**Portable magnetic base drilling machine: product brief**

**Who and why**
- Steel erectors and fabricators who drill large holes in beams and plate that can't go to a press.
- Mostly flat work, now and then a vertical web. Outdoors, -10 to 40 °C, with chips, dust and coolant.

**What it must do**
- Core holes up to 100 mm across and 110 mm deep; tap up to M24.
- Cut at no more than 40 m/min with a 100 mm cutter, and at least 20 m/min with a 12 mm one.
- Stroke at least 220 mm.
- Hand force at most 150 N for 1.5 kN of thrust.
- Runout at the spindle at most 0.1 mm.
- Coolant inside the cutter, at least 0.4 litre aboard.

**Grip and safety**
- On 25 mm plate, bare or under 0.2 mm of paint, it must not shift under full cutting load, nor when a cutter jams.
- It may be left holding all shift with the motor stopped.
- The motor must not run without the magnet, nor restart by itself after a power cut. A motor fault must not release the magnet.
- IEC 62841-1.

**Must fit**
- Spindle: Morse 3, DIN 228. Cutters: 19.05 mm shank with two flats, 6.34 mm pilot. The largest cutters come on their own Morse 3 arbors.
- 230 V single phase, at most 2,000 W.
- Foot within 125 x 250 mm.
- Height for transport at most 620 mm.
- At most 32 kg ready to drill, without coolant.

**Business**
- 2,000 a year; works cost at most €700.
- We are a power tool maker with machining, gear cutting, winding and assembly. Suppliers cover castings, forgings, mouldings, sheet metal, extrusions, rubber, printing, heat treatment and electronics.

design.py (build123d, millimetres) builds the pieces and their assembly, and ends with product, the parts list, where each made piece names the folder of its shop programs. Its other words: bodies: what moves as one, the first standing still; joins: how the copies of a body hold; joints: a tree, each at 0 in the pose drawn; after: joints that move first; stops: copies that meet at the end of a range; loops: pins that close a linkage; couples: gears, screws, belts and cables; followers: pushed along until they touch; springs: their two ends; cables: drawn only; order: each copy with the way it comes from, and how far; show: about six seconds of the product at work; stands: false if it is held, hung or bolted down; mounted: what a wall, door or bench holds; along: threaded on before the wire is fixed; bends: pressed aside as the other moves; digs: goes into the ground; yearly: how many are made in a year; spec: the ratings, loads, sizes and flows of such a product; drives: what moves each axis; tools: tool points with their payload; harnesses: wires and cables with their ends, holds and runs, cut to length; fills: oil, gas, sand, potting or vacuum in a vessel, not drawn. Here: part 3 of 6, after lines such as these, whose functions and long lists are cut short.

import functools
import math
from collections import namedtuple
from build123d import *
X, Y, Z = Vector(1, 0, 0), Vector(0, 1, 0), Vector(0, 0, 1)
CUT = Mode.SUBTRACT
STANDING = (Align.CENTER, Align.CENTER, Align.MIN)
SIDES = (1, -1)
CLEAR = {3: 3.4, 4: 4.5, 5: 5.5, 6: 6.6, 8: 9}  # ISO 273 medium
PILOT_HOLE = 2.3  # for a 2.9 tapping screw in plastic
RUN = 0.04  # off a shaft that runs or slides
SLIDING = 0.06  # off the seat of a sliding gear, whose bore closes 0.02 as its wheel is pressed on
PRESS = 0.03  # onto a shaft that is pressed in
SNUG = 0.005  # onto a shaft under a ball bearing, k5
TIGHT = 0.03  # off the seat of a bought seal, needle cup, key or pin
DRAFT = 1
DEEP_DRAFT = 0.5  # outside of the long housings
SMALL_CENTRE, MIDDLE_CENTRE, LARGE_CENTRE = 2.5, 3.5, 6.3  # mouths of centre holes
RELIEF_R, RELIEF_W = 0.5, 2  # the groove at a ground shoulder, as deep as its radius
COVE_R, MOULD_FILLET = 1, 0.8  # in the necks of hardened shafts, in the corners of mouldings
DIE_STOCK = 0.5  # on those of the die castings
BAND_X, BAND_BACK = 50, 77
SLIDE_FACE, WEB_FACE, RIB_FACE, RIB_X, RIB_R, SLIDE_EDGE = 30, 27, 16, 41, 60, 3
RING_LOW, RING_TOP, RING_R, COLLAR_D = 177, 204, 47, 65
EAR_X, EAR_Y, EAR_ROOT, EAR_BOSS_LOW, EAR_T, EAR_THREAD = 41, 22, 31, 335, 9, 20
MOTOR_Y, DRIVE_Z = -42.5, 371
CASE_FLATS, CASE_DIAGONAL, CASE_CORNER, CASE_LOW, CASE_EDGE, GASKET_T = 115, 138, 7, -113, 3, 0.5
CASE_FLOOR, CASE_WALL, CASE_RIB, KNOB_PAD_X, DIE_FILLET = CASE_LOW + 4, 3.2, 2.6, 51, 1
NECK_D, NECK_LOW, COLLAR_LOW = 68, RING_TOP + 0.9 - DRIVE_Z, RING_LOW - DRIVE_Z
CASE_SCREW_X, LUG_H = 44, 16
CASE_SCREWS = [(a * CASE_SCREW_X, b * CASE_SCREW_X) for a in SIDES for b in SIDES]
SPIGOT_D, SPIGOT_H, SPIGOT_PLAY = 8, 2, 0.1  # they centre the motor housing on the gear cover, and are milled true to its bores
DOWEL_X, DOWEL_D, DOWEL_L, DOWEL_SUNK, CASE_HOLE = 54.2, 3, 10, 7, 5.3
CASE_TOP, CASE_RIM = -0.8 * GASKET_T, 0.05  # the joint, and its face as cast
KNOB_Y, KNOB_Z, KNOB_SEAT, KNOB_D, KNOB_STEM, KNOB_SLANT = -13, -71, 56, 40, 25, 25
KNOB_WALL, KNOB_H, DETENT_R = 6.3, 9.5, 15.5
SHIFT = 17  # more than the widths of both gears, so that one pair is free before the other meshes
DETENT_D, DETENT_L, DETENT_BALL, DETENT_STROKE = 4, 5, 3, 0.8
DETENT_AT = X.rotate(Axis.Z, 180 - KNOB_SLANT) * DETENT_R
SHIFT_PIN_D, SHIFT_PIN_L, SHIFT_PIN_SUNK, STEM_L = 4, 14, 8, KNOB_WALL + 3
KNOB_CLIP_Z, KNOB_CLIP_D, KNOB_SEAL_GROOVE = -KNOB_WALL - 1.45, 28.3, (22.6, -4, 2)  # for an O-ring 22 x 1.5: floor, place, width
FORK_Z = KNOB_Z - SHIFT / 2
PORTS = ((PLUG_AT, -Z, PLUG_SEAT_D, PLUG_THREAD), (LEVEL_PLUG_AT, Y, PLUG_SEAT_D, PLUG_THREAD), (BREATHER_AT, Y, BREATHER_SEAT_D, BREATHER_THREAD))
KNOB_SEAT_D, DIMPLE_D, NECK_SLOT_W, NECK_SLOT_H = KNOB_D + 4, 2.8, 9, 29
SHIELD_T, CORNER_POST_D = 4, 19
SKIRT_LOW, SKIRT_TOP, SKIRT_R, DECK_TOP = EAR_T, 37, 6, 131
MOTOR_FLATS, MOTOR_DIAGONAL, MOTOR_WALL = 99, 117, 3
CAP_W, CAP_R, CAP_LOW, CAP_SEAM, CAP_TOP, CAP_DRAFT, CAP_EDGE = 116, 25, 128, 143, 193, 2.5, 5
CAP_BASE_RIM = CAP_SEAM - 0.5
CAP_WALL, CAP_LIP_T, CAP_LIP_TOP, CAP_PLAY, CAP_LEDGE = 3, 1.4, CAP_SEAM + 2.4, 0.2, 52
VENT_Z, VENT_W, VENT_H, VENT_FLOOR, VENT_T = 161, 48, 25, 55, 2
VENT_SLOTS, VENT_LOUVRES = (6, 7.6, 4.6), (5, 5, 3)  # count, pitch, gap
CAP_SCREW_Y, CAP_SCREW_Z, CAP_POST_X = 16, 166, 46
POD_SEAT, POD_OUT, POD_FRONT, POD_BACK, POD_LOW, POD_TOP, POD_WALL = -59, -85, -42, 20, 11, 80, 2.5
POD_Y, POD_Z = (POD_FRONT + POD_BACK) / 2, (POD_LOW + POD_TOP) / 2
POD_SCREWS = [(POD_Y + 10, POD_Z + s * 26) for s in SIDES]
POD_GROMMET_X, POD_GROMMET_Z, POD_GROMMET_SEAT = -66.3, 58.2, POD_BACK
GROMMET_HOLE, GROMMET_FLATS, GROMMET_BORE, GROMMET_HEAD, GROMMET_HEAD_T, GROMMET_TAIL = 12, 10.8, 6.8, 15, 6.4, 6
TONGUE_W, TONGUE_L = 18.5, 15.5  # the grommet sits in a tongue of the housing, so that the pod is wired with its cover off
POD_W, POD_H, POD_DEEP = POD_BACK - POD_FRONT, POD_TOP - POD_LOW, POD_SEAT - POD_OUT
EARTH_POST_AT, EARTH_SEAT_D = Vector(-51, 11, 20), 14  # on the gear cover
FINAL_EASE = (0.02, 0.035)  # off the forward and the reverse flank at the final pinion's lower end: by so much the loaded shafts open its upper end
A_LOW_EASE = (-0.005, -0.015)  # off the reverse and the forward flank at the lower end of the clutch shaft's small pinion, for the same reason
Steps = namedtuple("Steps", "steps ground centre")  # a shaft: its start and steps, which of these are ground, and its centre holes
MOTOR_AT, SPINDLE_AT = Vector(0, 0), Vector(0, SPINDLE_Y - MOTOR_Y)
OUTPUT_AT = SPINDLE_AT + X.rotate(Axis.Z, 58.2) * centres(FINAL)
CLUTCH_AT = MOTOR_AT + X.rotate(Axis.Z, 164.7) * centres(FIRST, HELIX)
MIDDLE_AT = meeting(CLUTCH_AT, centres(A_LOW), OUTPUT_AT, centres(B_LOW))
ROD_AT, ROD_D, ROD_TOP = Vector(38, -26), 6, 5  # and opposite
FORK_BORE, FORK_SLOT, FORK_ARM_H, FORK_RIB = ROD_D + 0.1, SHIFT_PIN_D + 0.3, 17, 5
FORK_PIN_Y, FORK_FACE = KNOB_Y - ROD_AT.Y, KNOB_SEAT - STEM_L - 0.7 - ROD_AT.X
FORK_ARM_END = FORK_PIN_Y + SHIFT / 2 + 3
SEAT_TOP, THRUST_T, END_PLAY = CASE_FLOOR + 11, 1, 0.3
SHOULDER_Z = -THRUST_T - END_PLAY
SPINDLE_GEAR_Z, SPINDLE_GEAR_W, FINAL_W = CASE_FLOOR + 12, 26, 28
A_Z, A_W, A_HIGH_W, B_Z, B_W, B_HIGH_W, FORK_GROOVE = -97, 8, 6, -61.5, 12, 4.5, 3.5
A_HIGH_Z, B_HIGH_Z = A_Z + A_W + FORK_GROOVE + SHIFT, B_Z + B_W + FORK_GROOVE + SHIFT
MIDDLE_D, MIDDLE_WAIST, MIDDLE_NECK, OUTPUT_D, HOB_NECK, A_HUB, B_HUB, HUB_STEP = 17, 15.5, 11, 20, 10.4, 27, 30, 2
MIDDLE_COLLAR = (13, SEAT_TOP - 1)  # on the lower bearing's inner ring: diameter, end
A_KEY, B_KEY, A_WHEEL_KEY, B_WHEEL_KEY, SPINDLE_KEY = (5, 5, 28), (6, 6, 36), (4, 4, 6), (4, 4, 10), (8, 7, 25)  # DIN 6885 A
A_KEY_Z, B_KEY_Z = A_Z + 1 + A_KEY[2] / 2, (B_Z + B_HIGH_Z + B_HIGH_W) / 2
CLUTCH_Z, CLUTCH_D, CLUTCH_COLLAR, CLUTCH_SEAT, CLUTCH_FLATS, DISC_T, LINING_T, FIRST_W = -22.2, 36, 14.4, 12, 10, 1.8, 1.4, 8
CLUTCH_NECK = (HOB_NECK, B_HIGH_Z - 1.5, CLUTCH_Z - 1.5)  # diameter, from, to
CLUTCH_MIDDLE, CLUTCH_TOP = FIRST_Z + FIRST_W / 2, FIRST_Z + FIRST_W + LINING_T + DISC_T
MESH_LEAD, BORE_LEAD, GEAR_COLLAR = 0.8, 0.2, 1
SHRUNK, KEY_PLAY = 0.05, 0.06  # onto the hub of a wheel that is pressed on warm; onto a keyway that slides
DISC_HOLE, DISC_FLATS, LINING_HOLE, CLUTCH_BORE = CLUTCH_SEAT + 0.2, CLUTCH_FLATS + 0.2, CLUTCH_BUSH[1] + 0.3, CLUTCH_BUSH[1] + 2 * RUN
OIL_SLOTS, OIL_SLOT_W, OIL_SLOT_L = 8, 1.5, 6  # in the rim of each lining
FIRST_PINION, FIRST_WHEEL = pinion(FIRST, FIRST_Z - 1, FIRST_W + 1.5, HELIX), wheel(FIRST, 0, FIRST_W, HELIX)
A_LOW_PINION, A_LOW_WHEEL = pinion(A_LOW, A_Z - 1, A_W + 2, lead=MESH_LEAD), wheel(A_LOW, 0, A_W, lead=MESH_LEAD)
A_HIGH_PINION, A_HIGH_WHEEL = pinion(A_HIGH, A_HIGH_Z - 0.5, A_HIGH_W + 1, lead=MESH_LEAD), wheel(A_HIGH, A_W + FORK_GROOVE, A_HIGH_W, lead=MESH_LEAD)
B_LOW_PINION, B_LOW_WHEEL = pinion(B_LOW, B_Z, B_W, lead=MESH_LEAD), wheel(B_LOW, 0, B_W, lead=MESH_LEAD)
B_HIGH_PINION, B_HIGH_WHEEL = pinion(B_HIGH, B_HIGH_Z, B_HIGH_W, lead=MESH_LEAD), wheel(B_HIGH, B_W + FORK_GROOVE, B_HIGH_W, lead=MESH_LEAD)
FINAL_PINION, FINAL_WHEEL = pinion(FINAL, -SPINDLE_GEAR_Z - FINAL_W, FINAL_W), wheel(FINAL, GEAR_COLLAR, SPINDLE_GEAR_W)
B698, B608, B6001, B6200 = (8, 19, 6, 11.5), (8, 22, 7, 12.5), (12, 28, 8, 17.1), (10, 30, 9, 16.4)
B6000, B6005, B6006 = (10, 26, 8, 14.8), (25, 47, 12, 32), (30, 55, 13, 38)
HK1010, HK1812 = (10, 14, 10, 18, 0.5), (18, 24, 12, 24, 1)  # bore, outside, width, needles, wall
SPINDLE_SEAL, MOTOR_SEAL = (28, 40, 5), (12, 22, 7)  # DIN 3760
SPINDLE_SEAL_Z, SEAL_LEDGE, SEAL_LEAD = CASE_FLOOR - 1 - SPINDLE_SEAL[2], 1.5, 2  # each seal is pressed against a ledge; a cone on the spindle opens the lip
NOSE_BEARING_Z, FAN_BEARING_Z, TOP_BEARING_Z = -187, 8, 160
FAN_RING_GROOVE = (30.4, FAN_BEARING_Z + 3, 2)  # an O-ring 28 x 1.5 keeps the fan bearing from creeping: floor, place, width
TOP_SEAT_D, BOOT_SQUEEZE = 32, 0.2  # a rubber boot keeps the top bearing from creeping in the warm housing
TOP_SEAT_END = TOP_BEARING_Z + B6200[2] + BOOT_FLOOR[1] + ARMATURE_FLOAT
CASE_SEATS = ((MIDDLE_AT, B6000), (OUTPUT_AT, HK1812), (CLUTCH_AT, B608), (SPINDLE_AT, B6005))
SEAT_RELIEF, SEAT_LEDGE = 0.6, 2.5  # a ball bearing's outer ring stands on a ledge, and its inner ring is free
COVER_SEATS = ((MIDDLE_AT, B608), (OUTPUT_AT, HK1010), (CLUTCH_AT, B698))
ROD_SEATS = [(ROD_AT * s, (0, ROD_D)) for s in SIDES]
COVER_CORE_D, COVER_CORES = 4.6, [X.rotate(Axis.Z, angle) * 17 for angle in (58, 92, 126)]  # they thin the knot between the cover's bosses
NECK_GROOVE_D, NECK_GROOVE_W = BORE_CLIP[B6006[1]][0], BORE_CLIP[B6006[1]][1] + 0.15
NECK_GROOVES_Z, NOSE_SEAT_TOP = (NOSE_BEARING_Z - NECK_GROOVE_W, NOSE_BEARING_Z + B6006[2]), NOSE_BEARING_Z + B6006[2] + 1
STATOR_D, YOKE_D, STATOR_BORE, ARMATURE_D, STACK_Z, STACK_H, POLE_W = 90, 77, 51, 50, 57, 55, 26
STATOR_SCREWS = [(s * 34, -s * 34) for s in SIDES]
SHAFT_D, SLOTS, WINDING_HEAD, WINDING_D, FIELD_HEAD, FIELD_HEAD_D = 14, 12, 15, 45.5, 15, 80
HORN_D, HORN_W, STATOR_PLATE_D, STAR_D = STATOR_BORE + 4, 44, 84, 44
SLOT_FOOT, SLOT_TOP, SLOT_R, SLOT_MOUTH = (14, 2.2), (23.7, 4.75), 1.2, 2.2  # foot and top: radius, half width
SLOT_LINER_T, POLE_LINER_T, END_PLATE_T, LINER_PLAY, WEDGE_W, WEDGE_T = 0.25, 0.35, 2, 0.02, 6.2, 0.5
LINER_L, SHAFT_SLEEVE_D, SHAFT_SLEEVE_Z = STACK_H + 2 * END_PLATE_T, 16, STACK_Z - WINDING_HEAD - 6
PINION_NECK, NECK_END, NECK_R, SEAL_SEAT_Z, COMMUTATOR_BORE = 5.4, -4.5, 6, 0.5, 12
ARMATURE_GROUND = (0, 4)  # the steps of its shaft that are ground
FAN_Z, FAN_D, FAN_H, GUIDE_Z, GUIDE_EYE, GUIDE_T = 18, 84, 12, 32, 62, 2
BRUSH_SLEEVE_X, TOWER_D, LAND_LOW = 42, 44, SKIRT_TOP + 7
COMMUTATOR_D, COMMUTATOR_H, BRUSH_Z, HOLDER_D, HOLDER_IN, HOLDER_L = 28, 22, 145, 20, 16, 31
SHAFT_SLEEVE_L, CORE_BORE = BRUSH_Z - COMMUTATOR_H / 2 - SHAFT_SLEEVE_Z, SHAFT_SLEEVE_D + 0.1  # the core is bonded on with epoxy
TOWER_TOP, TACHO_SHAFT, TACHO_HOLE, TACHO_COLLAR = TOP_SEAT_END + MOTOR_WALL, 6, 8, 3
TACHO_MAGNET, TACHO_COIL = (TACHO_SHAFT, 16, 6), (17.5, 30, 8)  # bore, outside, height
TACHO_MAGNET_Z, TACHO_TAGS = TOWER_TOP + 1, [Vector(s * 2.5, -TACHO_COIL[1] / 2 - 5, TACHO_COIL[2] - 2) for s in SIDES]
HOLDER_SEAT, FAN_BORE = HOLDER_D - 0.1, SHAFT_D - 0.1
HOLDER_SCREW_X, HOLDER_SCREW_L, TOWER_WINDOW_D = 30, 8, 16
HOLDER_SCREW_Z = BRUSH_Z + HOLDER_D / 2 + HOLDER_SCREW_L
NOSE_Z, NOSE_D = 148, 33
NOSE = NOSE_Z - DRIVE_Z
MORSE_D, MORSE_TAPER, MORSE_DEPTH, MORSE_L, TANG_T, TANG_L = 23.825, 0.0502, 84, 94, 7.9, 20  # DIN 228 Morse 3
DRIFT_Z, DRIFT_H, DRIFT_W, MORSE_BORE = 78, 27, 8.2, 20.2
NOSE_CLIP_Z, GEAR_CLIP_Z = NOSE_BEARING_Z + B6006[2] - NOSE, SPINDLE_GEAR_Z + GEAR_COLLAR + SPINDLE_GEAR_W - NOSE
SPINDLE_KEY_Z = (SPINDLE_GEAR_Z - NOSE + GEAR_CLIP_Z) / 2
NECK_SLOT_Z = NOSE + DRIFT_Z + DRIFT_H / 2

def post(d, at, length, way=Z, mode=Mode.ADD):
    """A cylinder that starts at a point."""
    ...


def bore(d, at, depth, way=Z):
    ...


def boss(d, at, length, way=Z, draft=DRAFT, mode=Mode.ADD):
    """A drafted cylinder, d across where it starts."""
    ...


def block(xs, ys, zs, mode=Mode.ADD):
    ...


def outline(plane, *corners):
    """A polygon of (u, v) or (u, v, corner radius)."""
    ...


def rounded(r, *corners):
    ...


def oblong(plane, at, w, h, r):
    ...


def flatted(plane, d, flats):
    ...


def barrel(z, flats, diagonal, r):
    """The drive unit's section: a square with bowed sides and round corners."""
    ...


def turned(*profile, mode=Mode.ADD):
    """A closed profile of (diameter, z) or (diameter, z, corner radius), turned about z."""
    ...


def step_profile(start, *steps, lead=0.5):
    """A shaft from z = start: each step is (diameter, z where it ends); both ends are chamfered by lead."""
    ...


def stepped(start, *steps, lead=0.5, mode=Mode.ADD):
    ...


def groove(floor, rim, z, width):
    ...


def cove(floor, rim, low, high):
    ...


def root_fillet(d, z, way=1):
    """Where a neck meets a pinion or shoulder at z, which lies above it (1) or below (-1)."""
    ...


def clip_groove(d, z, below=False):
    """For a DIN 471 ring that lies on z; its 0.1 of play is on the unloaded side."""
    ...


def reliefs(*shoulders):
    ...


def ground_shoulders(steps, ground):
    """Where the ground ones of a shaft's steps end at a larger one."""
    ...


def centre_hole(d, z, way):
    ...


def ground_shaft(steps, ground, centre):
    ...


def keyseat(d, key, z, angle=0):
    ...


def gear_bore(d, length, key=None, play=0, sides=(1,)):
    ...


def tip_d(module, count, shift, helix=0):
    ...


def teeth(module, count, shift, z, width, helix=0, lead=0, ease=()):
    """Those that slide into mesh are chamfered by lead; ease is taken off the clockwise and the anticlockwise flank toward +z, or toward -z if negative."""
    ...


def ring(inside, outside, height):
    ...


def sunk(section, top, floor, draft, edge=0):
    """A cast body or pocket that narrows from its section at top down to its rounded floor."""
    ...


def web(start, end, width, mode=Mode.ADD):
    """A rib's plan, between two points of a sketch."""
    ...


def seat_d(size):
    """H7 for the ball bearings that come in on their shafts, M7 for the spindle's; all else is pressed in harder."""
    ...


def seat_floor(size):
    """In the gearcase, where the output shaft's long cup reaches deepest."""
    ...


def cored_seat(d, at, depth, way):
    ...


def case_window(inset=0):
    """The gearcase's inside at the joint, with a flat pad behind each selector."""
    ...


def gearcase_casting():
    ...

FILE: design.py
def make_gearcase():
    with BuildPart() as case:
        add(gearcase_casting())
        bore(2 * CASE_FLATS, Z * CASE_TOP, 1)
        with Locations(SPINDLE_AT):
            add(collar_room(), mode=CUT)
        bore(seat_d(B6006), SPINDLE_AT + Z * COLLAR_LOW, NOSE_SEAT_TOP - COLLAR_LOW)
        for z in NECK_GROOVES_Z:
            bore(NECK_GROOVE_D, SPINDLE_AT + Z * z, NECK_GROOVE_W)
        bore(seat_d(SPINDLE_SEAL), SPINDLE_AT + Z * CASE_FLOOR, CASE_FLOOR - SPINDLE_SEAL_Z, -Z)
        for at, size in (*CASE_SEATS, *ROD_SEATS):
            bore(seat_d(size), at + Z * SEAT_TOP, SEAT_TOP - seat_floor(size), -Z)
        for at, size in CASE_SEATS[::2]:
            bore(size[1] - 2 * SEAT_LEDGE, at + Z * CASE_FLOOR, SEAT_RELIEF, -Z)
        extrude(oblong(Plane.YZ, (SPINDLE_AT.Y, NECK_SLOT_Z), NECK_SLOT_W, NECK_SLOT_H, NECK_SLOT_W / 2), NECK_D, both=True, mode=CUT)  # for the drift
        with Locations(*map(knob_plane, SIDES)), Locations(Rot(0, 0, -KNOB_SLANT)):
            bore(KNOB_STEM, Z, KNOB_WALL + 2, -Z)
            bore(KNOB_SEAT_D, (0, 0, 0), 5)
            for end in SIDES:
                boss(DIMPLE_D, X * end * DETENT_R, DIMPLE_D / 2 - 0.1, -Z, 45, CUT)
        for s in SIDES:
            bore(DOWEL_D - TIGHT, (s * DOWEL_X, 0, 0), DOWEL_SUNK, -Z)
        for at, way, seat, (d, _) in PORTS:
            bore(seat, at, 1, way)
            bore(d, at, 10, -way)
    return case.part


def collar_room():
    """What is cut away round the collar that the slide clamps."""
    with BuildPart() as room:
        turned((0, COLLAR_LOW), (COLLAR_D - 2, COLLAR_LOW), (COLLAR_D, COLLAR_LOW + 1), (COLLAR_D, NECK_LOW), (NECK_D, NECK_LOW), (NECK_D, COLLAR_LOW - 1), (0, COLLAR_LOW - 1))
    return room.part


def knob_plane(side):
    """A selector's seat on the gearcase: z points out, x down to the eccentric pin."""
    return Plane((side * KNOB_SEAT, side * KNOB_Y, KNOB_Z), x_dir=-Z, z_dir=X * side)


def make_gasket():
    with BuildPart() as gasket:
        with BuildSketch():
            add(barrel(0, CASE_FLATS, CASE_DIAGONAL, CASE_CORNER))
            add(case_window(), mode=CUT)
            with Locations(*CASE_SCREWS):
                Circle(CASE_HOLE / 2, mode=CUT)
            with PolarLocations(DOWEL_X, 2):
                Circle(DOWEL_D / 2 + 0.1, mode=CUT)
        extrude(amount=GASKET_T)
    return gasket.part


def gear_cover_plan():
    """The gearcase's outline, with two ears that are bolted down on the slide."""
    back = SLIDE_FACE - MOTOR_Y - 0.5
    with BuildSketch() as plan:
        add(barrel(0, CASE_FLATS, CASE_DIAGONAL, CASE_CORNER))
        for s in SIDES:
            add(outline(Plane.XY, (s * (EAR_ROOT - 5), 46), (s * EAR_ROOT, back, 4), (s * BAND_X, back, 4), (s * (BAND_X + 2), 26)))
        fillet(plan.vertices().filter_by_position(Axis.Y, 30, CASE_FLATS / 2), 4)
    return plan.sketch


def air_ways():
    """What bosses, ribs and ears leave open on the gear cover, for the cooling air."""
    corner = 2
    with BuildSketch() as ways:
        Circle(CASE_FLATS)
        for at, size in ((MOTOR_AT, B6001), *COVER_SEATS, *ROD_SEATS):
            with Locations(at):
                Circle(size[1] / 2 + (4 if size[0] else 3) + corner, mode=CUT)
        for at in map(Vector, CASE_SCREWS):
            web(MOTOR_AT, at * 2, CASE_RIB + 2 * corner, CUT)
        for at in (OUTPUT_AT, CLUTCH_AT):
            web(MIDDLE_AT, at, CASE_RIB + 2 * corner, CUT)
        for s in SIDES:
            web(ROD_AT * s, Vector(s, -s) * 31.5, CASE_RIB + 2 * corner, CUT)
            web(Vector(s, -1) * (CASE_SCREW_X + 2), Vector(s, -1) * 2 * CASE_SCREW_X, CORNER_POST_D + 2 * corner, CUT)
        with GridLocations(2 * (EAR_ROOT + 46), 0, 2, 1), Locations((0, 83)):
            RectangleRounded(100 + 2 * corner, 100 + 2 * corner, 20, mode=CUT)
        offset(amount=corner)
    return ways.sketch


def gear_cover_casting():
    sole, crown = Plane.XY.offset(-DIE_STOCK), HK1010[2] + 3.5
    with BuildPart() as cover:
        turned((0, -DIE_STOCK), (200, -DIE_STOCK), (200, SKIRT_LOW), (104, SKIRT_LOW), (76, crown), (0, crown))
        add(sunk(air_ways(), crown, SHIELD_T, 2.5 * DRAFT, DIE_FILLET), mode=CUT)
        extrude(sole * gear_cover_plan(), 2 * crown, taper=1.5 * DRAFT, mode=Mode.INTERSECT)
        boss(B6001[1] + 7, Z * crown, FAN_BEARING_Z + B6001[2] - crown, draft=5)
        extrude(oblong(Plane.XY.offset(SHIELD_T), (EARTH_POST_AT.X + 3.2, EARTH_POST_AT.Y), 8, 9, 1.5), EARTH_POST_AT.Z + 1, taper=DRAFT)
        fillet(cover.edges(Select.LAST).group_by(Axis.Z)[0], DIE_FILLET)
        for at, size in COVER_SEATS:
            cored_seat(size[1], at + sole.origin, size[2], Z)
        for at, size in ROD_SEATS:
            cored_seat(size[1], at + sole.origin, ROD_TOP + DIE_STOCK, Z)
        for at in COVER_CORES:
            boss(COVER_CORE_D, at + sole.origin, FAN_BEARING_Z - 1.5, draft=3, mode=CUT)
        for at, size in COVER_SEATS[::2]:
            boss(size[1] - 2 * SEAT_LEDGE, at, crown - SHIELD_T, draft=3, mode=CUT)
        cored_seat(MOTOR_SEAL[1], sole.origin, MOTOR_SEAL[2], Z)
        boss(MOTOR_SEAL[1] - 2 * SEAL_LEDGE + 0.5, sole.origin, FAN_BEARING_Z + 2, draft=2, mode=CUT)
        cored_seat(B6001[1], Z * (FAN_BEARING_Z + B6001[2]), B6001[2] - DIE_STOCK, -Z)
    return cover.part


def make_gear_cover():
    with BuildPart() as cover:
        add(gear_cover_casting())
        bore(2 * CASE_FLATS, (0, 0, 0), 1, -Z)
        for at, size in COVER_SEATS:
            bore(seat_d(size), at, size[2])
        bore(seat_d(MOTOR_SEAL), MOTOR_AT, MOTOR_SEAL[2])
        bore(seat_d(B6001), Z * FAN_BEARING_Z, B6001[2])
        bore(FAN_RING_GROOVE[0], Z * FAN_RING_GROOVE[1], FAN_RING_GROOVE[2])
        for s in SIDES:
            bore(CLEAR[8], (s * EAR_X, EAR_Y - MOTOR_Y, 0), EAR_T)
            bore(ROD_D + 0.1, ROD_AT * s, ROD_TOP + 0.5)
            bore(DOWEL_D, (s * DOWEL_X, 0, 0), SHIELD_T)
        for x, y in CASE_SCREWS:
            bore(CASE_HOLE, (x, y, 0), SKIRT_LOW)
            bore(SPIGOT_D, (x, y, SKIRT_LOW), SPIGOT_H + 0.3, -Z)
        bore(EARTH_SEAT_D, EARTH_POST_AT, 2, -X)
        bore(4, EARTH_POST_AT, 9, X)
    return cover.part


def morse(depth):
    return MORSE_D - MORSE_TAPER * depth


def spindle_steps():
    shoulder, floor = NOSE_BEARING_Z - NOSE, CASE_FLOOR - NOSE
    steps = 0, (NOSE_D, shoulder - 5), (36, shoulder), (B6006[0] + SNUG, shoulder + 18), (29.4, floor - 12.5), (SPINDLE_SEAL[0], floor), (B6005[0] + SNUG, GEAR_CLIP_Z + 3)
    return Steps(steps, (0, 2, 4, 5), LARGE_CENTRE)


def seal_lead():
    """The cone at the upper end of the seal's track."""
    track, shoulder = SPINDLE_SEAL[0], CASE_FLOOR - NOSE
    return (track - SEAL_LEAD, shoulder), (track + SEAL_LEAD / 2, shoulder - 1.5 * SEAL_LEAD)


def make_spindle():
    with BuildPart() as spindle:
        ground_shaft(*spindle_steps())
        turned(*seal_lead(), (B6006[0], CASE_FLOOR - NOSE), mode=CUT)
        clip_groove(B6006[0], NOSE_CLIP_Z)
        clip_groove(B6005[0], GEAR_CLIP_Z)
        turned((0, 0), (MORSE_D, 0), (morse(DRIFT_Z), DRIFT_Z), (0, DRIFT_Z), mode=CUT)  # DIN 228 Morse 3 socket
        turned((0, 0), (MORSE_BORE, 0), (MORSE_BORE, MORSE_DEPTH, RELIEF_R), (0, MORSE_DEPTH), mode=CUT)
        extrude(oblong(Plane.YZ, (0, DRIFT_Z + DRIFT_H / 2), DRIFT_W, DRIFT_H, DRIFT_W / 2), NOSE_D, both=True, mode=CUT)
        for angle in (0, 180):
            keyseat(B6005[0], SPINDLE_KEY, SPINDLE_KEY_Z, angle)
    return spindle.part


def make_spindle_gear():
    with BuildPart() as gear:
        post(B6005[3] - 1, (0, 0, 0), GEAR_COLLAR)
        teeth(*FINAL_WHEEL)
        gear_bore(B6005[0] + 2 * SNUG, GEAR_COLLAR + SPINDLE_GEAR_W, SPINDLE_KEY, sides=SIDES)
    return gear.part


def output_steps():
    """Its z runs down from the gear cover."""
    steps = 0.5 - HK1010[2], (HK1010[0], -SHOULDER_Z), (OUTPUT_D - SLIDING, FINAL_PINION.z), (OUTPUT_D, -SPINDLE_GEAR_Z), (HK1812[0], -seat_floor(HK1812) - 0.5)
    return Steps(steps, (0, 1, 3), MIDDLE_CENTRE)


def make_output_shaft():
    with BuildPart() as shaft:
        ground_shaft(*output_steps())
        teeth(*FINAL_PINION, ease=FINAL_EASE)
        keyseat(OUTPUT_D, B_KEY, -B_KEY_Z)
    return shaft.part


def middle_steps():
    """As thick as its pinion's root, up to where it passes the clutch's discs and wheel."""
    steps = (
        CASE_FLOOR + 0.5, (B6000[0] + SNUG, CASE_FLOOR + B6000[2]), MIDDLE_COLLAR, (MIDDLE_D - SLIDING, B_Z), (MIDDLE_D, B_HIGH_Z),
        (MIDDLE_WAIST, FIRST_PINION.z), (MIDDLE_NECK, -END_PLAY), (B608[0] + SNUG, B608[2] - 1),
    )
    return Steps(steps, (0, 2, 6), SMALL_CENTRE)


def make_middle_shaft():
    """The low range's pinion and the middle gear, which drives the high range, are both cut from the solid."""
    with BuildPart() as shaft:
        ground_shaft(*middle_steps())
        teeth(*B_LOW_PINION)
        teeth(*B_HIGH_PINION)
        root_fillet(*MIDDLE_COLLAR)
        root_fillet(MIDDLE_D, B_HIGH_Z)
        root_fillet(MIDDLE_WAIST, B_HIGH_Z + B_HIGH_W, -1)
        root_fillet(MIDDLE_NECK, FIRST_PINION.z, -1)
        keyseat(MIDDLE_D, A_KEY, A_KEY_Z)
    return shaft.part


def plain_gear(rim, hole, key=None):
    with BuildPart() as gear:
        teeth(*rim)
        gear_bore(hole, rim.width, key)
    return gear.part


def clutch_steps():
    steps = (
        CASE_FLOOR + 0.5, (B608[0] + SNUG, CASE_FLOOR + B608[2]), (HOB_NECK, A_HIGH_Z), (CLUTCH_COLLAR, CLUTCH_Z), (CLUTCH_SEAT + PRESS, CLUTCH_TOP),
        (CLUTCH_SEAT - 0.05, -END_PLAY), (B698[0] + SNUG, B698[2] - 1),
    )
    return Steps(steps, (0, 3, 5), SMALL_CENTRE)


def make_clutch_shaft():
    with BuildPart() as shaft:
        ground_shaft(*clutch_steps())
        teeth(*A_LOW_PINION, ease=A_LOW_EASE)
        teeth(*A_HIGH_PINION)
        cove(CLUTCH_NECK[0], CLUTCH_COLLAR + 1, *CLUTCH_NECK[1:])  # the middle gear passes here
        root_fillet(HOB_NECK, A_HIGH_PINION.z)
        for s in SIDES:  # flats that drive the clutch discs; M12 x 1 at their upper end
            block((-CLUTCH_SEAT, CLUTCH_SEAT), (s * CLUTCH_FLATS / 2, s * CLUTCH_SEAT), (CLUTCH_Z, 0), CUT)
    return shaft.part


def make_clutch_wheel():
    return plain_gear(FIRST_WHEEL, CLUTCH_BORE)


def make_clutch_disc():
    with BuildPart() as disc:
        post(CLUTCH_D, (0, 0, 0), DISC_T)
        extrude(flatted(Plane.XY, DISC_HOLE, DISC_FLATS), DISC_T, mode=CUT)
    return disc.part


def make_friction_washer():
    """Its slots carry oil onto both faces while it slips."""
    with BuildPart() as washer:
        with BuildSketch():
            Circle(CLUTCH_D / 2)
            Circle(LINING_HOLE / 2, mode=CUT)
            with PolarLocations(CLUTCH_D / 2, OIL_SLOTS):
                SlotOverall(2 * OIL_SLOT_L, OIL_SLOT_W, mode=CUT)
        extrude(amount=LINING_T)
    return washer.part


def hub_profile(rim, hub):
    """Under the smaller gear of a sliding pair: the seat of the larger one, and the fork's groove."""
    shoulder = rim.z - FORK_GROOVE
    return (hub - 0.5, 0), (hub + SHRUNK, 0.8), (hub + SHRUNK, shoulder), (hub + HUB_STEP, shoulder), (hub + HUB_STEP, rim.z, RELIEF_R)


def wheel_key_z(key):
    return key[2] / 2 + 1


def sliding_gear(rim, hub, shaft, key, wheel_key):
    with BuildPart() as gear:
        turned((0, 0), *hub_profile(rim, hub), (hub + HUB_STEP + 2.1 * RELIEF_R, rim.z), (0, rim.z + 1))
        teeth(*rim)
        gear_bore(shaft, rim.z + rim.width, key, KEY_PLAY)
        keyseat(hub, wheel_key, wheel_key_z(wheel_key), 180)
    return gear.part


def make_split_gear():
    return sliding_gear(A_HIGH_WHEEL, A_HUB, MIDDLE_D, A_KEY, A_WHEEL_KEY)


def make_split_wheel():
    return plain_gear(A_LOW_WHEEL, A_HUB, A_WHEEL_KEY)


def make_range_gear():
    return sliding_gear(B_HIGH_WHEEL, B_HUB, OUTPUT_D, B_KEY, B_WHEEL_KEY)


def make_range_wheel():
    return plain_gear(B_LOW_WHEEL, B_HUB, B_WHEEL_KEY)


def fork_arm():
    return outline(Plane.XY, (3, -3), (FORK_FACE, 3), (FORK_FACE, FORK_ARM_END), (3, FORK_ARM_END))


def fork_blade(groove_z):
    """The levels of its two faces."""
    return groove_z - FORK_Z + 0.15, groove_z + FORK_GROOVE - FORK_Z - 0.15


def fork(shaft, neck, groove_z, upper_gear):
    """About its rod, with the selector's pin at z = 0: a boss, an arm for the pin, and a ribbed blade for the gear's groove."""
    blade, blade_top = fork_blade(groove_z)
    low, high = min(blade, -FORK_ARM_H / 2), max(blade_top + FORK_RIB, 12)
    with BuildPart() as casting:
        post(ROD_D + 4.5, (0, 0, low), high - low)
        extrude(fork_arm(), FORK_ARM_H / 2, both=True)
        with BuildSketch(Plane((0, 0, blade), x_dir=shaft, z_dir=Z)):
            side = ((0, 4), (shaft.length - neck / 2 - 4, 4.5), (shaft.length - neck / 2 + 2, 9.5))
            Polygon(*((x, -y) for x, y in side), *side[::-1], align=None)
            with Locations((shaft.length, 0)):
                Circle(neck / 2 + 0.4, mode=CUT)
        extrude(amount=blade_top - blade)
        with BuildSketch(Plane((0, 0, blade_top), x_dir=shaft, z_dir=Z)):
            RectangleRounded(shaft.length - tip_d(*upper_gear[:3]) / 2 - 1.2, FORK_RIB, 1, align=(Align.MIN, Align.CENTER))
        extrude(amount=FORK_RIB)
        fillet(casting.edges(Select.LAST).filter_by_position(Axis.Z, blade_top - 0.01, blade_top + 0.01).filter_by(lambda edge: edge.is_interior), RELIEF_R)
    return casting.part


def range_fork_casting():
    return fork(OUTPUT_AT - ROD_AT, B_HUB + HUB_STEP, B_Z + B_W, B_HIGH_WHEEL)


def split_fork_casting():
    return fork(-MIDDLE_AT - ROD_AT, A_HUB + HUB_STEP, A_Z + A_W, A_HIGH_WHEEL)


def machined_fork(casting):
    with BuildPart() as part:
        add(casting)
        extrude(oblong(Plane.YZ, (FORK_PIN_Y + 10, 0), 20 + FORK_SLOT, FORK_SLOT, FORK_SLOT), FORK_FACE, mode=CUT)
        Hole(FORK_BORE / 2)
    return part.part


def make_range_fork():
    return machined_fork(range_fork_casting())


def make_split_fork():
    return machined_fork(split_fork_casting())


def make_fork_rod():
    with BuildPart() as rod:
        stepped(0, (ROD_D, ROD_TOP - CASE_FLOOR))
    return rod.part


def knob_casting():
    with BuildPart() as hollow:
        boss(KNOB_STEM - 6, -Z * STEM_L, STEM_L + 0.5, draft=2)
        boss(SHIFT_PIN_D + 3.5, (SHIFT / 2, 0, 0.5), STEM_L + 0.5, -Z, 2, CUT)
        with BuildSketch(Plane.XY.rotated((0, 0, -KNOB_SLANT))):  # under the bar
            web((-5, 0), (0.8, 0), 7)
            with Locations((7, -1.9), (DETENT_R, 0)):
                Circle(1.7)
        extrude(amount=KNOB_H - 2.5, taper=3)
        fillet(hollow.edges().group_by(Axis.Z)[-1], 0.5)
        boss(DETENT_D - 0.5, DETENT_AT, DETENT_L, draft=2)
        boss(SHIFT_PIN_D - 0.3, (SHIFT / 2, 0, -STEM_L), STEM_L + 1)
    with BuildPart() as knob:
        turned((0, 0), (KNOB_D, 0), (KNOB_D - 0.2, 3, 1.5), (0, 3))
        boss(KNOB_STEM + 2 * DIE_STOCK, (0, 0, 0), STEM_L, -Z)
        with BuildSketch(Plane.XY.offset(1)):
            SlotOverall(KNOB_D - 1, 11, rotation=-KNOB_SLANT)
        extrude(amount=KNOB_H - 1, taper=6)
        fillet(knob.faces().sort_by(Axis.Z)[-1].edges(), 1)
        for along in (-15, 15, 11):  # one dot for the low gear, two for the high one
            boss(2, X.rotate(Axis.Z, -KNOB_SLANT) * along + Z * KNOB_H, 0.4, -Z, 30, CUT)
        add(hollow.part, mode=CUT)
    return knob.part


def knob_stem():
    return (KNOB_STEM - 1, -STEM_L), (KNOB_STEM - 2 * RUN, 0.5 - STEM_L), (KNOB_STEM - 2 * RUN, 0)


def make_selector_knob():
    floor, seal_z, seal_w = KNOB_SEAL_GROOVE
    with BuildPart() as knob:
        add(knob_casting())
        turned(*knob_stem(), (KNOB_D, 0), (KNOB_D, -STEM_L), mode=CUT)
        clip_groove(KNOB_STEM, KNOB_CLIP_Z)
        groove(floor, KNOB_STEM + 1, seal_z, seal_w)
        bore(SHIFT_PIN_D - TIGHT, (SHIFT / 2, 0, -STEM_L), SHIFT_PIN_SUNK)
        bore(DETENT_D - TIGHT, DETENT_AT, DETENT_L)
    return knob.part


# Motor


def motor_section(z):
    """Across the flats and the corners of the housing's drafted barrel."""
    shrink = 2 * math.tan(math.radians(DEEP_DRAFT)) * (z - LAND_LOW)
    return MOTOR_FLATS - shrink, MOTOR_DIAGONAL - shrink


def motor_shell(inset, top):
    rows = (
        (SKIRT_LOW, CASE_FLATS, CASE_DIAGONAL), (SKIRT_TOP - inset / 2, CASE_FLATS - 1, CASE_DIAGONAL - 1),
        (LAND_LOW - inset / 2, *motor_section(LAND_LOW)), (top, *motor_section(top)),
    )
    with BuildPart() as part:
        loft([barrel(z, flats - 2 * inset, diagonal - 2 * inset, CASE_CORNER - inset) for z, flats, diagonal in rows], ruled=True)
        for (level, *_), r in zip(rows[1:3], (SKIRT_R - inset, SKIRT_R + inset)):
            fillet(part.edges().filter_by_position(Axis.Z, level - 0.01, level + 0.01), r)
    return part.part


def motor_room():
    """All that opens downward in the housing."""
    deck, stack_top = DECK_TOP - MOTOR_WALL, STACK_Z + STACK_H
    with BuildPart() as pockets:
        with BuildSketch(Plane.XY.offset(deck)), GridLocations(52, 12, 2, 2):
            Rectangle(27, 9.5)
        extrude(amount=10, taper=DRAFT)
        bore(HOLDER_D + 6, (-BRUSH_SLEEVE_X, 0, BRUSH_Z), 2 * BRUSH_SLEEVE_X, X)
    with BuildPart() as room:
        add(motor_shell(MOTOR_WALL, deck))
        for x, y in CASE_SCREWS:
            boss(10.5, (x, y, LAND_LOW), LAND_LOW - SKIRT_LOW, -Z, DEEP_DRAFT, CUT)
            boss(4.1, (x, y, SKIRT_LOW - SPIGOT_H), 31.5, draft=DEEP_DRAFT)
        for x, y in STATOR_SCREWS:
            boss(8.8, (x, y, deck), deck - stack_top, -Z, mode=CUT)
            extrude(oblong(Plane((x, y, deck), x_dir=(x, y, 0), z_dir=-Z), (5.8, 0), 5.6, 2.4, 0.5), deck - stack_top - 1, taper=DEEP_DRAFT, mode=CUT)
            boss(3.5, (x, y, stack_top), deck - stack_top, draft=DEEP_DRAFT)
        with BuildSketch(Plane.XY.offset(deck)), PolarLocations(STATOR_D / 2 + 2, 4):  # lands that centre the stator
            Rectangle(6, 4.5)
        extrude(amount=LAND_LOW - deck, taper=DEEP_DRAFT, mode=CUT)
        extrude(oblong(Plane.XY.offset(LAND_LOW), (EARTH_POST_AT.X - 2.7, POD_SCREWS[1][0]), 5, 7, 1), POD_SCREWS[1][1] - 4 - LAND_LOW, taper=DEEP_DRAFT, mode=CUT)
        turned((0, deck), (TOWER_D - 6, deck), (TOWER_D - 7, TOP_BEARING_Z - 2), (TOP_SEAT_D - 0.4, TOP_BEARING_Z - 1), (TOP_SEAT_D - 1, TOP_SEAT_END), (0, TOP_SEAT_END))
        add(pockets.part)
    return room.part

def pod_room():
    """All that opens to the left in the housing."""
    seat = Plane.YZ.offset(POD_SEAT)
    with BuildPart() as room:
        extrude(oblong(seat, (POD_Y, POD_Z), POD_W - 2 * POD_WALL, POD_H - 2 * POD_WALL, 1.5), 20, taper=DEEP_DRAFT)
        add(motor_shell(0, DECK_TOP), mode=CUT)
        for (y, z), s in zip(POD_SCREWS, SIDES):
            boss(6.5, (POD_SEAT + 12, y, z), 12, -X, mode=CUT)
            extrude(oblong(seat.offset(12), (y, z + s * 5), 2.2, 5, 0.5), -12, taper=DRAFT, mode=CUT)
            boss(PILOT_HOLE + 0.1, (POD_SEAT, y, z), 11, X, DEEP_DRAFT)
        y, z = POD_SCREWS[1]
        extrude(oblong(seat, (y, z + 11.5), 2.4, 14, 1), 5.2, taper=DRAFT)  # cores out the rib behind the lower boss
        extrude(oblong(seat, (-22, 60.2), 33.8, 33.4, 1), 20, taper=DEEP_DRAFT)  # for the heat sink and the motor's leads
        extrude(oblong(seat, (EARTH_POST_AT.Y, EARTH_POST_AT.Z + 7), 11, 25, 2), 12, taper=DEEP_DRAFT)  # for the earth lug
    return room.part


def grommet_seat():
    return Plane((POD_GROMMET_X, POD_GROMMET_SEAT, POD_GROMMET_Z), x_dir=Z, z_dir=Y)


def grommet_hole():
    with BuildPart() as hole:
        extrude(flatted(grommet_seat(), GROMMET_HOLE, GROMMET_FLATS), -POD_WALL)
    return hole.part


def motor_housing_moulding():
    deck, sleeve = DECK_TOP - MOTOR_WALL, HOLDER_D / 2 + MOTOR_WALL
    with BuildPart() as sleeves:
        extrude(oblong(Plane.XY.offset(deck), (0, 0), 2 * BRUSH_SLEEVE_X + 1, 2 * sleeve + 0.6, 1), BRUSH_Z + sleeve - deck, taper=DRAFT)
        extrude(oblong(Plane.YZ, (0, BRUSH_Z - sleeve), 2 * sleeve + 0.8, 4 * sleeve + 0.8, sleeve + 0.4), CAP_POST_X, both=True, mode=Mode.INTERSECT)
    with BuildPart() as housing:
        add(motor_shell(0, DECK_TOP))
        for way, half in ((X, 13), (-Y, 22)):  # sunk fields for the rating plates
            with BuildPart(mode=CUT):
                extrude(oblong(Plane(way * 40, x_dir=Z.cross(way), z_dir=way), (0, 110), 2 * half, 64, 1), 15)
                add(motor_shell(0.4, DECK_TOP), mode=CUT)
        for x, y in CASE_SCREWS:
            boss(SPIGOT_D + 0.8, (x, y, SKIRT_LOW), SPIGOT_H, -Z, 20)
        extrude(oblong(Plane.YZ.offset(POD_SEAT + 24), (POD_Y, POD_Z), POD_W + 0.4, POD_H + 0.4, 4.2), -24, taper=DEEP_DRAFT)
        extrude(oblong(Plane.YZ.offset(POD_SEAT), (POD_GROMMET_SEAT - POD_WALL / 2, POD_GROMMET_Z), POD_WALL, TONGUE_W, 0.3), -TONGUE_L, taper=DEEP_DRAFT)
        add(grommet_hole(), mode=CUT)

        # Under the cap: bearing tower, brush sleeves and the cap's posts
        turned((0, deck), (TOWER_D, deck), (TOWER_D - 1, TOP_BEARING_Z + 1, 2), (TOP_SEAT_D + 7, TOP_BEARING_Z + 2), (TOP_SEAT_D + 4, TOWER_TOP + TACHO_COLLAR, 1), (0, TOWER_TOP + TACHO_COLLAR))
        bore(TACHO_COIL[1] - 0.2, Z * TOWER_TOP, TACHO_COLLAR)
        add(sleeves.part)
        for s in SIDES:
            extrude(oblong(Plane.XY.offset(deck), (s * (CAP_POST_X - 6.2), s * (CAP_SCREW_Y + 1.5)), 11, 3.4, 1), CAP_SCREW_Z - deck, taper=DEEP_DRAFT)
            boss(7.5, (s * (CAP_POST_X - 11), s * CAP_SCREW_Y, CAP_SCREW_Z), 11, X * s)
            bore(PILOT_HOLE, (s * CAP_POST_X, s * CAP_SCREW_Y, CAP_SCREW_Z), 9, -X * s)
            boss(8, (s * HOLDER_SCREW_X, 0, HOLDER_SCREW_Z), HOLDER_SCREW_L - 1, -Z, -DRAFT)
            boss(3.1, (s * HOLDER_SCREW_X, 0, HOLDER_SCREW_Z), HOLDER_SCREW_L - 2, -Z, mode=CUT)
            boss(HOLDER_D, (s * (BRUSH_SLEEVE_X + 1), 0, BRUSH_Z), BRUSH_SLEEVE_X - 12, -X * s, DEEP_DRAFT, CUT)
        add([motor_room(), pod_room()], mode=CUT)
        for angle in (50, 90, 130, 230, 270, 310):
            bore(16, X.rotate(Axis.Z, angle) * 33 + Z * deck, MOTOR_WALL)  # air and brush leads
    return housing.part


def make_motor_housing():
    with BuildPart() as housing:
        add(motor_housing_moulding())
        bore(STATOR_D, Z * LAND_LOW, STACK_Z + STACK_H - LAND_LOW)
        with Locations(*((x, y, SKIRT_LOW - SPIGOT_H) for x, y in CASE_SCREWS)):
            add(ring(SPIGOT_D - SPIGOT_PLAY, SPIGOT_D + 2, SPIGOT_H), mode=CUT)
        bore(TOP_SEAT_D, Z * TOP_SEAT_END, 15, -Z)
        bore(TACHO_HOLE, Z * TOP_SEAT_END, MOTOR_WALL)
        bore(HOLDER_SEAT, (-CAP_POST_X, 0, BRUSH_Z), 2 * CAP_POST_X, X)
        for s in SIDES:
            bore(4, (s * HOLDER_SCREW_X, 0, HOLDER_SCREW_Z), HOLDER_D / 2, -Z)
            bore(TOWER_WINDOW_D, Z * BRUSH_Z, TOWER_D, Y * s)  # cooling air for the commutator
    return housing.part


def vent_plane(angle):
    """The floor of one of the cap's grilles: x runs across it, y up and z out."""
    way = X.rotate(Axis.Z, angle)
    return Plane(way * VENT_FLOOR + Z * VENT_Z, x_dir=Z.cross(way), z_dir=way)


def cap_section(z, inset):
    return oblong(Plane.XY.offset(z), (0, 0), CAP_W - 2 * inset, CAP_W - 2 * inset, CAP_R - inset)


def cap_base_socket():
    """It slips over the housing, until a ledge in each corner lies on the deck."""
    flats, diagonal = (size + 2 * CAP_PLAY for size in motor_section(CAP_LOW))
    with BuildPart() as room:
        extrude(barrel(CAP_LOW, flats, diagonal, CASE_CORNER), DECK_TOP + CAP_WALL - CAP_LOW, taper=DEEP_DRAFT)
        with BuildSketch(Plane.XY.offset(DECK_TOP)), PolarLocations(CAP_LEDGE, 4, start_angle=45):
            Rectangle(CAP_R, 2 * CAP_R, align=(Align.MIN, Align.CENTER))
        extrude(amount=CAP_WALL, mode=CUT)
    return room.part


def make_cap_base():
    flats, diagonal = (size + 2 * CAP_WALL for size in motor_section(CAP_LOW))
    with BuildPart() as base:
        extrude(cap_section(CAP_BASE_RIM, 0), CAP_LOW - CAP_BASE_RIM, taper=CAP_DRAFT)
        fillet(base.faces().sort_by(Axis.Z)[0].edges(), CAP_WALL)
        extrude(cap_section(CAP_BASE_RIM, CAP_WALL - CAP_LIP_T), CAP_LIP_TOP - CAP_BASE_RIM)  # the cap stands on this lip
        extrude(cap_section(CAP_BASE_RIM, CAP_WALL), CAP_LIP_TOP - CAP_BASE_RIM, mode=CUT)
        extrude(cap_section(CAP_BASE_RIM, CAP_WALL), CAP_LOW + CAP_WALL - CAP_BASE_RIM, taper=CAP_DRAFT, mode=CUT)
        extrude(barrel(CAP_LOW + CAP_WALL, flats, diagonal, CASE_CORNER + CAP_WALL), DECK_TOP - CAP_LOW, taper=CAP_DRAFT)
        fillet(base.edges().filter_by_position(Axis.Z, CAP_LOW + CAP_WALL - 0.01, CAP_LOW + CAP_WALL + 0.01), 1)
        add(cap_base_socket(), mode=CUT)
    return base.part


def cap_room():
    roof = CAP_TOP - CAP_WALL
    with BuildPart() as room:
        extrude(cap_section(CAP_SEAM, CAP_WALL), roof - CAP_SEAM, taper=CAP_DRAFT)
        fillet(room.faces().sort_by(Axis.Z)[-1].edges(), CAP_EDGE - CAP_WALL)
        for angle in range(0, 360, 90):  # the wall steps in behind each grille
            pad = oblong(Plane.XY.offset(VENT_Z - VENT_H / 2 - VENT_T).rotated((0, 0, angle)), (VENT_FLOOR - VENT_T + 5, 0), 10, VENT_W + 2 * VENT_T, 3)
            extrude(pad, CAP_TOP - CAP_SEAM, taper=-DEEP_DRAFT, mode=CUT)
        with BuildSketch(Plane.XY.offset(roof)), Locations(*((s * (CAP_POST_X + 3.8), s * CAP_SCREW_Y) for s in SIDES)):
            with GridLocations(0, 6, 1, 2):  # two ribs beside each screw bear on its post
                Rectangle(8, 1.8)
        extrude(amount=CAP_SCREW_Z - 3.5 - roof, taper=DEEP_DRAFT, mode=CUT)
        with BuildSketch(Plane.XY.offset(roof)), PolarLocations(TACHO_COIL[1] / 2 - 1, 3, start_angle=90):  # three ribs keep the tacho's coil in its seat
            Rectangle(8, 1.8)
        extrude(amount=TOWER_TOP + TACHO_COIL[2] + 2 * CAP_PLAY - roof, taper=DEEP_DRAFT, mode=CUT)
        extrude(cap_section(CAP_SEAM, CAP_WALL - CAP_LIP_T - CAP_PLAY / 2), CAP_LIP_TOP - CAP_SEAM)
    return room.part


def make_motor_cap():
    with BuildPart() as cap:
        extrude(cap_section(CAP_SEAM, 0), CAP_TOP - CAP_SEAM, taper=CAP_DRAFT)
        fillet(cap.faces().sort_by(Axis.Z)[-1].edges(), CAP_EDGE)
        add(cap_room(), mode=CUT)
        for s in SIDES:
            bore(3.2, (s * CAP_POST_X, s * CAP_SCREW_Y, CAP_SCREW_Z), CAP_W / 2 - CAP_POST_X, X * s)
        for angle in range(0, 360, 90):
            extrude(oblong(vent_plane(angle), (0, 0), VENT_W, VENT_H, 2), CAP_W / 2 - VENT_FLOOR, mode=CUT)
            with BuildSketch(vent_plane(angle)):
                count, pitch, gap = VENT_SLOTS if angle % 180 else VENT_LOUVRES
                if angle % 180:
                    with GridLocations(pitch, 0, count, 1):
                        Rectangle(gap, VENT_H - 2)
                else:
                    with Locations((-5.5, 0)), GridLocations(0, pitch, 1, count):
                        Rectangle(VENT_W - 14, gap)
            extrude(amount=-CAP_WALL, taper=3, mode=CUT)
    return cap.part


def stator_section(outside):
    with BuildSketch() as poles:
        Circle(HORN_D / 2)
        Rectangle(STATOR_D, HORN_W, mode=Mode.INTERSECT)
        Rectangle(YOKE_D, POLE_W)
    with BuildSketch() as section:
        Circle(outside / 2)
        Circle(YOKE_D / 2, mode=CUT)
        add(poles.sketch)
        Circle(STATOR_BORE / 2, mode=CUT)
    return section.sketch


def make_stator_core():
    with BuildPart() as core:
        with BuildSketch():
            SlotCenterPoint((0, 0), STATOR_SCREWS[0], 10)
            Circle(YOKE_D / 2, mode=CUT)
            add(stator_section(STATOR_D))
            with GridLocations(math.sqrt(YOKE_D**2 - POLE_W**2), POLE_W, 2, 2):  # relief at the roots of the poles
                Circle(0.8, mode=CUT)
            with Locations(*STATOR_SCREWS):
                Circle(CLEAR[4] / 2, mode=CUT)
        extrude(amount=STACK_H)
    return core.part


def make_stator_end_plate():
    """It carries the coils' heads clear of the stack's edges."""
    with BuildPart() as plate:
        with BuildSketch() as section:
            add(stator_section(STATOR_PLATE_D))
            fillet([v for v in section.vertices() if abs(v.Y) > 1], 0.5)
        extrude(amount=END_PLATE_T)
    return plate.part


def liner(corners, thickness):
    """Folded insulating paper that stands out of the stack at both ends; it lies to the left of its corners."""
    with BuildPart() as paper:
        with BuildSketch():
            with BuildLine():
                FilletPolyline(*(corner[:2] for corner in corners), radius=[corner[2] for corner in corners[1:-1]])
                offset(amount=thickness, side=Side.LEFT)
            make_face()
        extrude(amount=LINER_L / 2, both=True)
    return paper.part


def pole_liner_corners():
    """Down the horn's back, along the pole's side, and round the yoke."""
    horn, side, yoke = HORN_D / 2 + LINER_PLAY, POLE_W / 2 + LINER_PLAY, YOKE_D / 2 - LINER_PLAY
    tail = lambda r, angle, length: tuple(Vector(r, length).rotate(Axis.Z, angle))[:2]
    arc = lambda r, start, stop: (*tail(r, start, r * math.tan(math.radians(stop - start) / 2)), r)
    root = lambda r, angle: ((r - side * math.sin(math.radians(angle))) / math.cos(math.radians(angle)), side, 0.8)
    return tail(horn, 50, 2), arc(horn, 31, 50), root(horn, 31), root(yoke, 23), arc(yoke, 23, 54), tail(yoke, 54, 0.8)


def make_pole_liner():
    return liner(pole_liner_corners(), POLE_LINER_T)


def make_field_coil():
    """Round the neck of the pole on +x, inside its liners and over the end plates."""
    paper = 2 * (POLE_LINER_T + LINER_PLAY)
    with BuildSketch() as sides:
        Circle((YOKE_D - paper) / 2)
        Circle((HORN_D + paper) / 2, mode=CUT)
        Rectangle(YOKE_D, POLE_W + paper, mode=CUT)
        fillet(sides.vertices(), 0.8)
    with BuildPart() as room:
        extrude(sides.sketch, LINER_L / 2, both=True)
        with Locations(Z * (LINER_L / 2), -Z * (LINER_L / 2 + FIELD_HEAD)):
            add(ring(HORN_D, FIELD_HEAD_D, FIELD_HEAD))
    with BuildPart() as coil:
        extrude(oblong(Plane.YZ.offset(18), (0, STACK_H / 2), POLE_W + 2 * FIELD_HEAD, STACK_H + 2 * FIELD_HEAD, FIELD_HEAD), YOKE_D / 2)
        with Locations(Z * (STACK_H / 2)):
            add(room.part, mode=Mode.INTERSECT)
    return coil.part


def slot_corners():
    """Anticlockwise round the armature's slot on +x."""
    (foot, narrow), (top, wide) = SLOT_FOOT, SLOT_TOP
    return rounded(SLOT_R, (top, wide), (foot, narrow), (foot, -narrow), (top, -wide))


def armature_section(outside, hole):
    with BuildSketch() as section:
        Circle(outside / 2)
        Circle(hole / 2, mode=CUT)
        with PolarLocations(0, SLOTS):
            add(outline(Plane.XY, *slot_corners()), mode=CUT)
        with PolarLocations(ARMATURE_D / 2 - 1, SLOTS):
            Rectangle(4, SLOT_MOUTH, mode=CUT)
    return section.sketch


def make_armature_core():
    with BuildPart() as core:
        extrude(armature_section(ARMATURE_D, CORE_BORE), STACK_H)
    return core.part


def make_shaft_sleeve():
    """It insulates core and winding from the shaft, and so from the gears and the cutter."""
    with BuildPart() as sleeve:
        stepped(0, (SHAFT_SLEEVE_D, SHAFT_SLEEVE_L), lead=0.3)
        bore(SHAFT_D, (0, 0, 0), SHAFT_SLEEVE_L)
    return sleeve.part


def make_end_star():
    with BuildPart() as star:
        extrude(armature_section(STAR_D, CORE_BORE), END_PLATE_T)
    return star.part


def slot_liner_corners():
    return (SLOT_TOP[0], SLOT_MOUTH / 2), *slot_corners(), (SLOT_TOP[0], -SLOT_MOUTH / 2)


def make_slot_liner():
    return liner(slot_liner_corners(), SLOT_LINER_T)


def make_slot_wedge():
    """Pushed in under the liner's lips, it keeps the turns in the slot."""
    with BuildPart() as wedge:
        Box(LINER_L, WEDGE_W, WEDGE_T, align=STANDING)
    return wedge.part


def make_armature_winding():
    eye = SHAFT_SLEEVE_D + 1
    with BuildSketch() as copper:
        offset(outline(Plane.XY, *slot_corners()), -SLOT_LINER_T)
        Rectangle(2 * (SLOT_TOP[0] - SLOT_LINER_T - WEDGE_T), ARMATURE_D, mode=Mode.INTERSECT)
    with BuildPart() as winding:
        with BuildSketch(Plane.XY.offset(-END_PLATE_T)), PolarLocations(0, SLOTS):
            add(copper.sketch)
        extrude(amount=LINER_L)
        for face, way in ((0, -1), (STACK_H, 1)):
            near, far = face + way * END_PLATE_T, face + way * WINDING_HEAD
            turned((eye, near), (WINDING_D, near), (WINDING_D, far, 7), (eye, far))
        head, hooks = STACK_H + WINDING_HEAD - 1, BRUSH_Z - COMMUTATOR_H / 2 - STACK_Z
        turned((eye, head), (eye + 8, head), (COMMUTATOR_D + 2, hooks), (COMMUTATOR_D - 3, hooks))  # the coils' ends, banded on their way to the commutator's hooks
    return winding.part


def armature_steps():
    """Seal and fan bearing; fan and sleeve, knurled; winding head; commutator, knurled; top bearing; the tacho's magnet."""
    return (
        SEAL_SEAT_Z, (B6001[0] + SNUG, FAN_BEARING_Z + B6001[2]), (SHAFT_D + PRESS, STACK_Z + STACK_H), (SHAFT_D - 0.5, BRUSH_Z - COMMUTATOR_H / 2),
        (COMMUTATOR_BORE + PRESS, TOP_BEARING_Z), (B6200[0] + SNUG, TOP_BEARING_Z + B6200[2]), (TACHO_SHAFT + PRESS, TACHO_MAGNET_Z + TACHO_MAGNET[2] + 0.5),
    )


def make_armature_shaft():
    with BuildPart() as shaft:
        root, steps = FIRST_PINION.z + 1, step_profile(*armature_steps())
        turned((0, root), (PINION_NECK, root), (PINION_NECK, NECK_END, NECK_R), *steps[1:], (0, steps[-1][1]))
        reliefs(*ground_shoulders(armature_steps(), ARMATURE_GROUND))
        teeth(*FIRST_PINION)
        centre_hole(SMALL_CENTRE, FIRST_PINION.z, 1)
        centre_hole(SMALL_CENTRE, steps[-1][1], -1)
    return shaft.part


def fan_moulding():
    with BuildPart() as fan:
        turned((FAN_BORE - 0.6, 0), (FAN_D, 0), (FAN_D, 2.4), (SHAFT_D + 7, 2.4, 2 * MOULD_FILLET), (SHAFT_D + 6, FAN_H), (FAN_BORE - 0.3, FAN_H))
        with BuildSketch(Plane.XY.offset(1)):
            with PolarLocations(FAN_D / 2 - 10.5, 18):  # straight blades: it runs both ways
                SlotOverall(19, 1.8)
        extrude(amount=FAN_H - 1, taper=DRAFT)
        fillet(fan.edges(Select.NEW), MOULD_FILLET)
    return fan.part


def make_fan():
    with BuildPart() as fan:
        add(fan_moulding())
        bore(FAN_BORE, (0, 0, 0), FAN_H)
    return fan.part
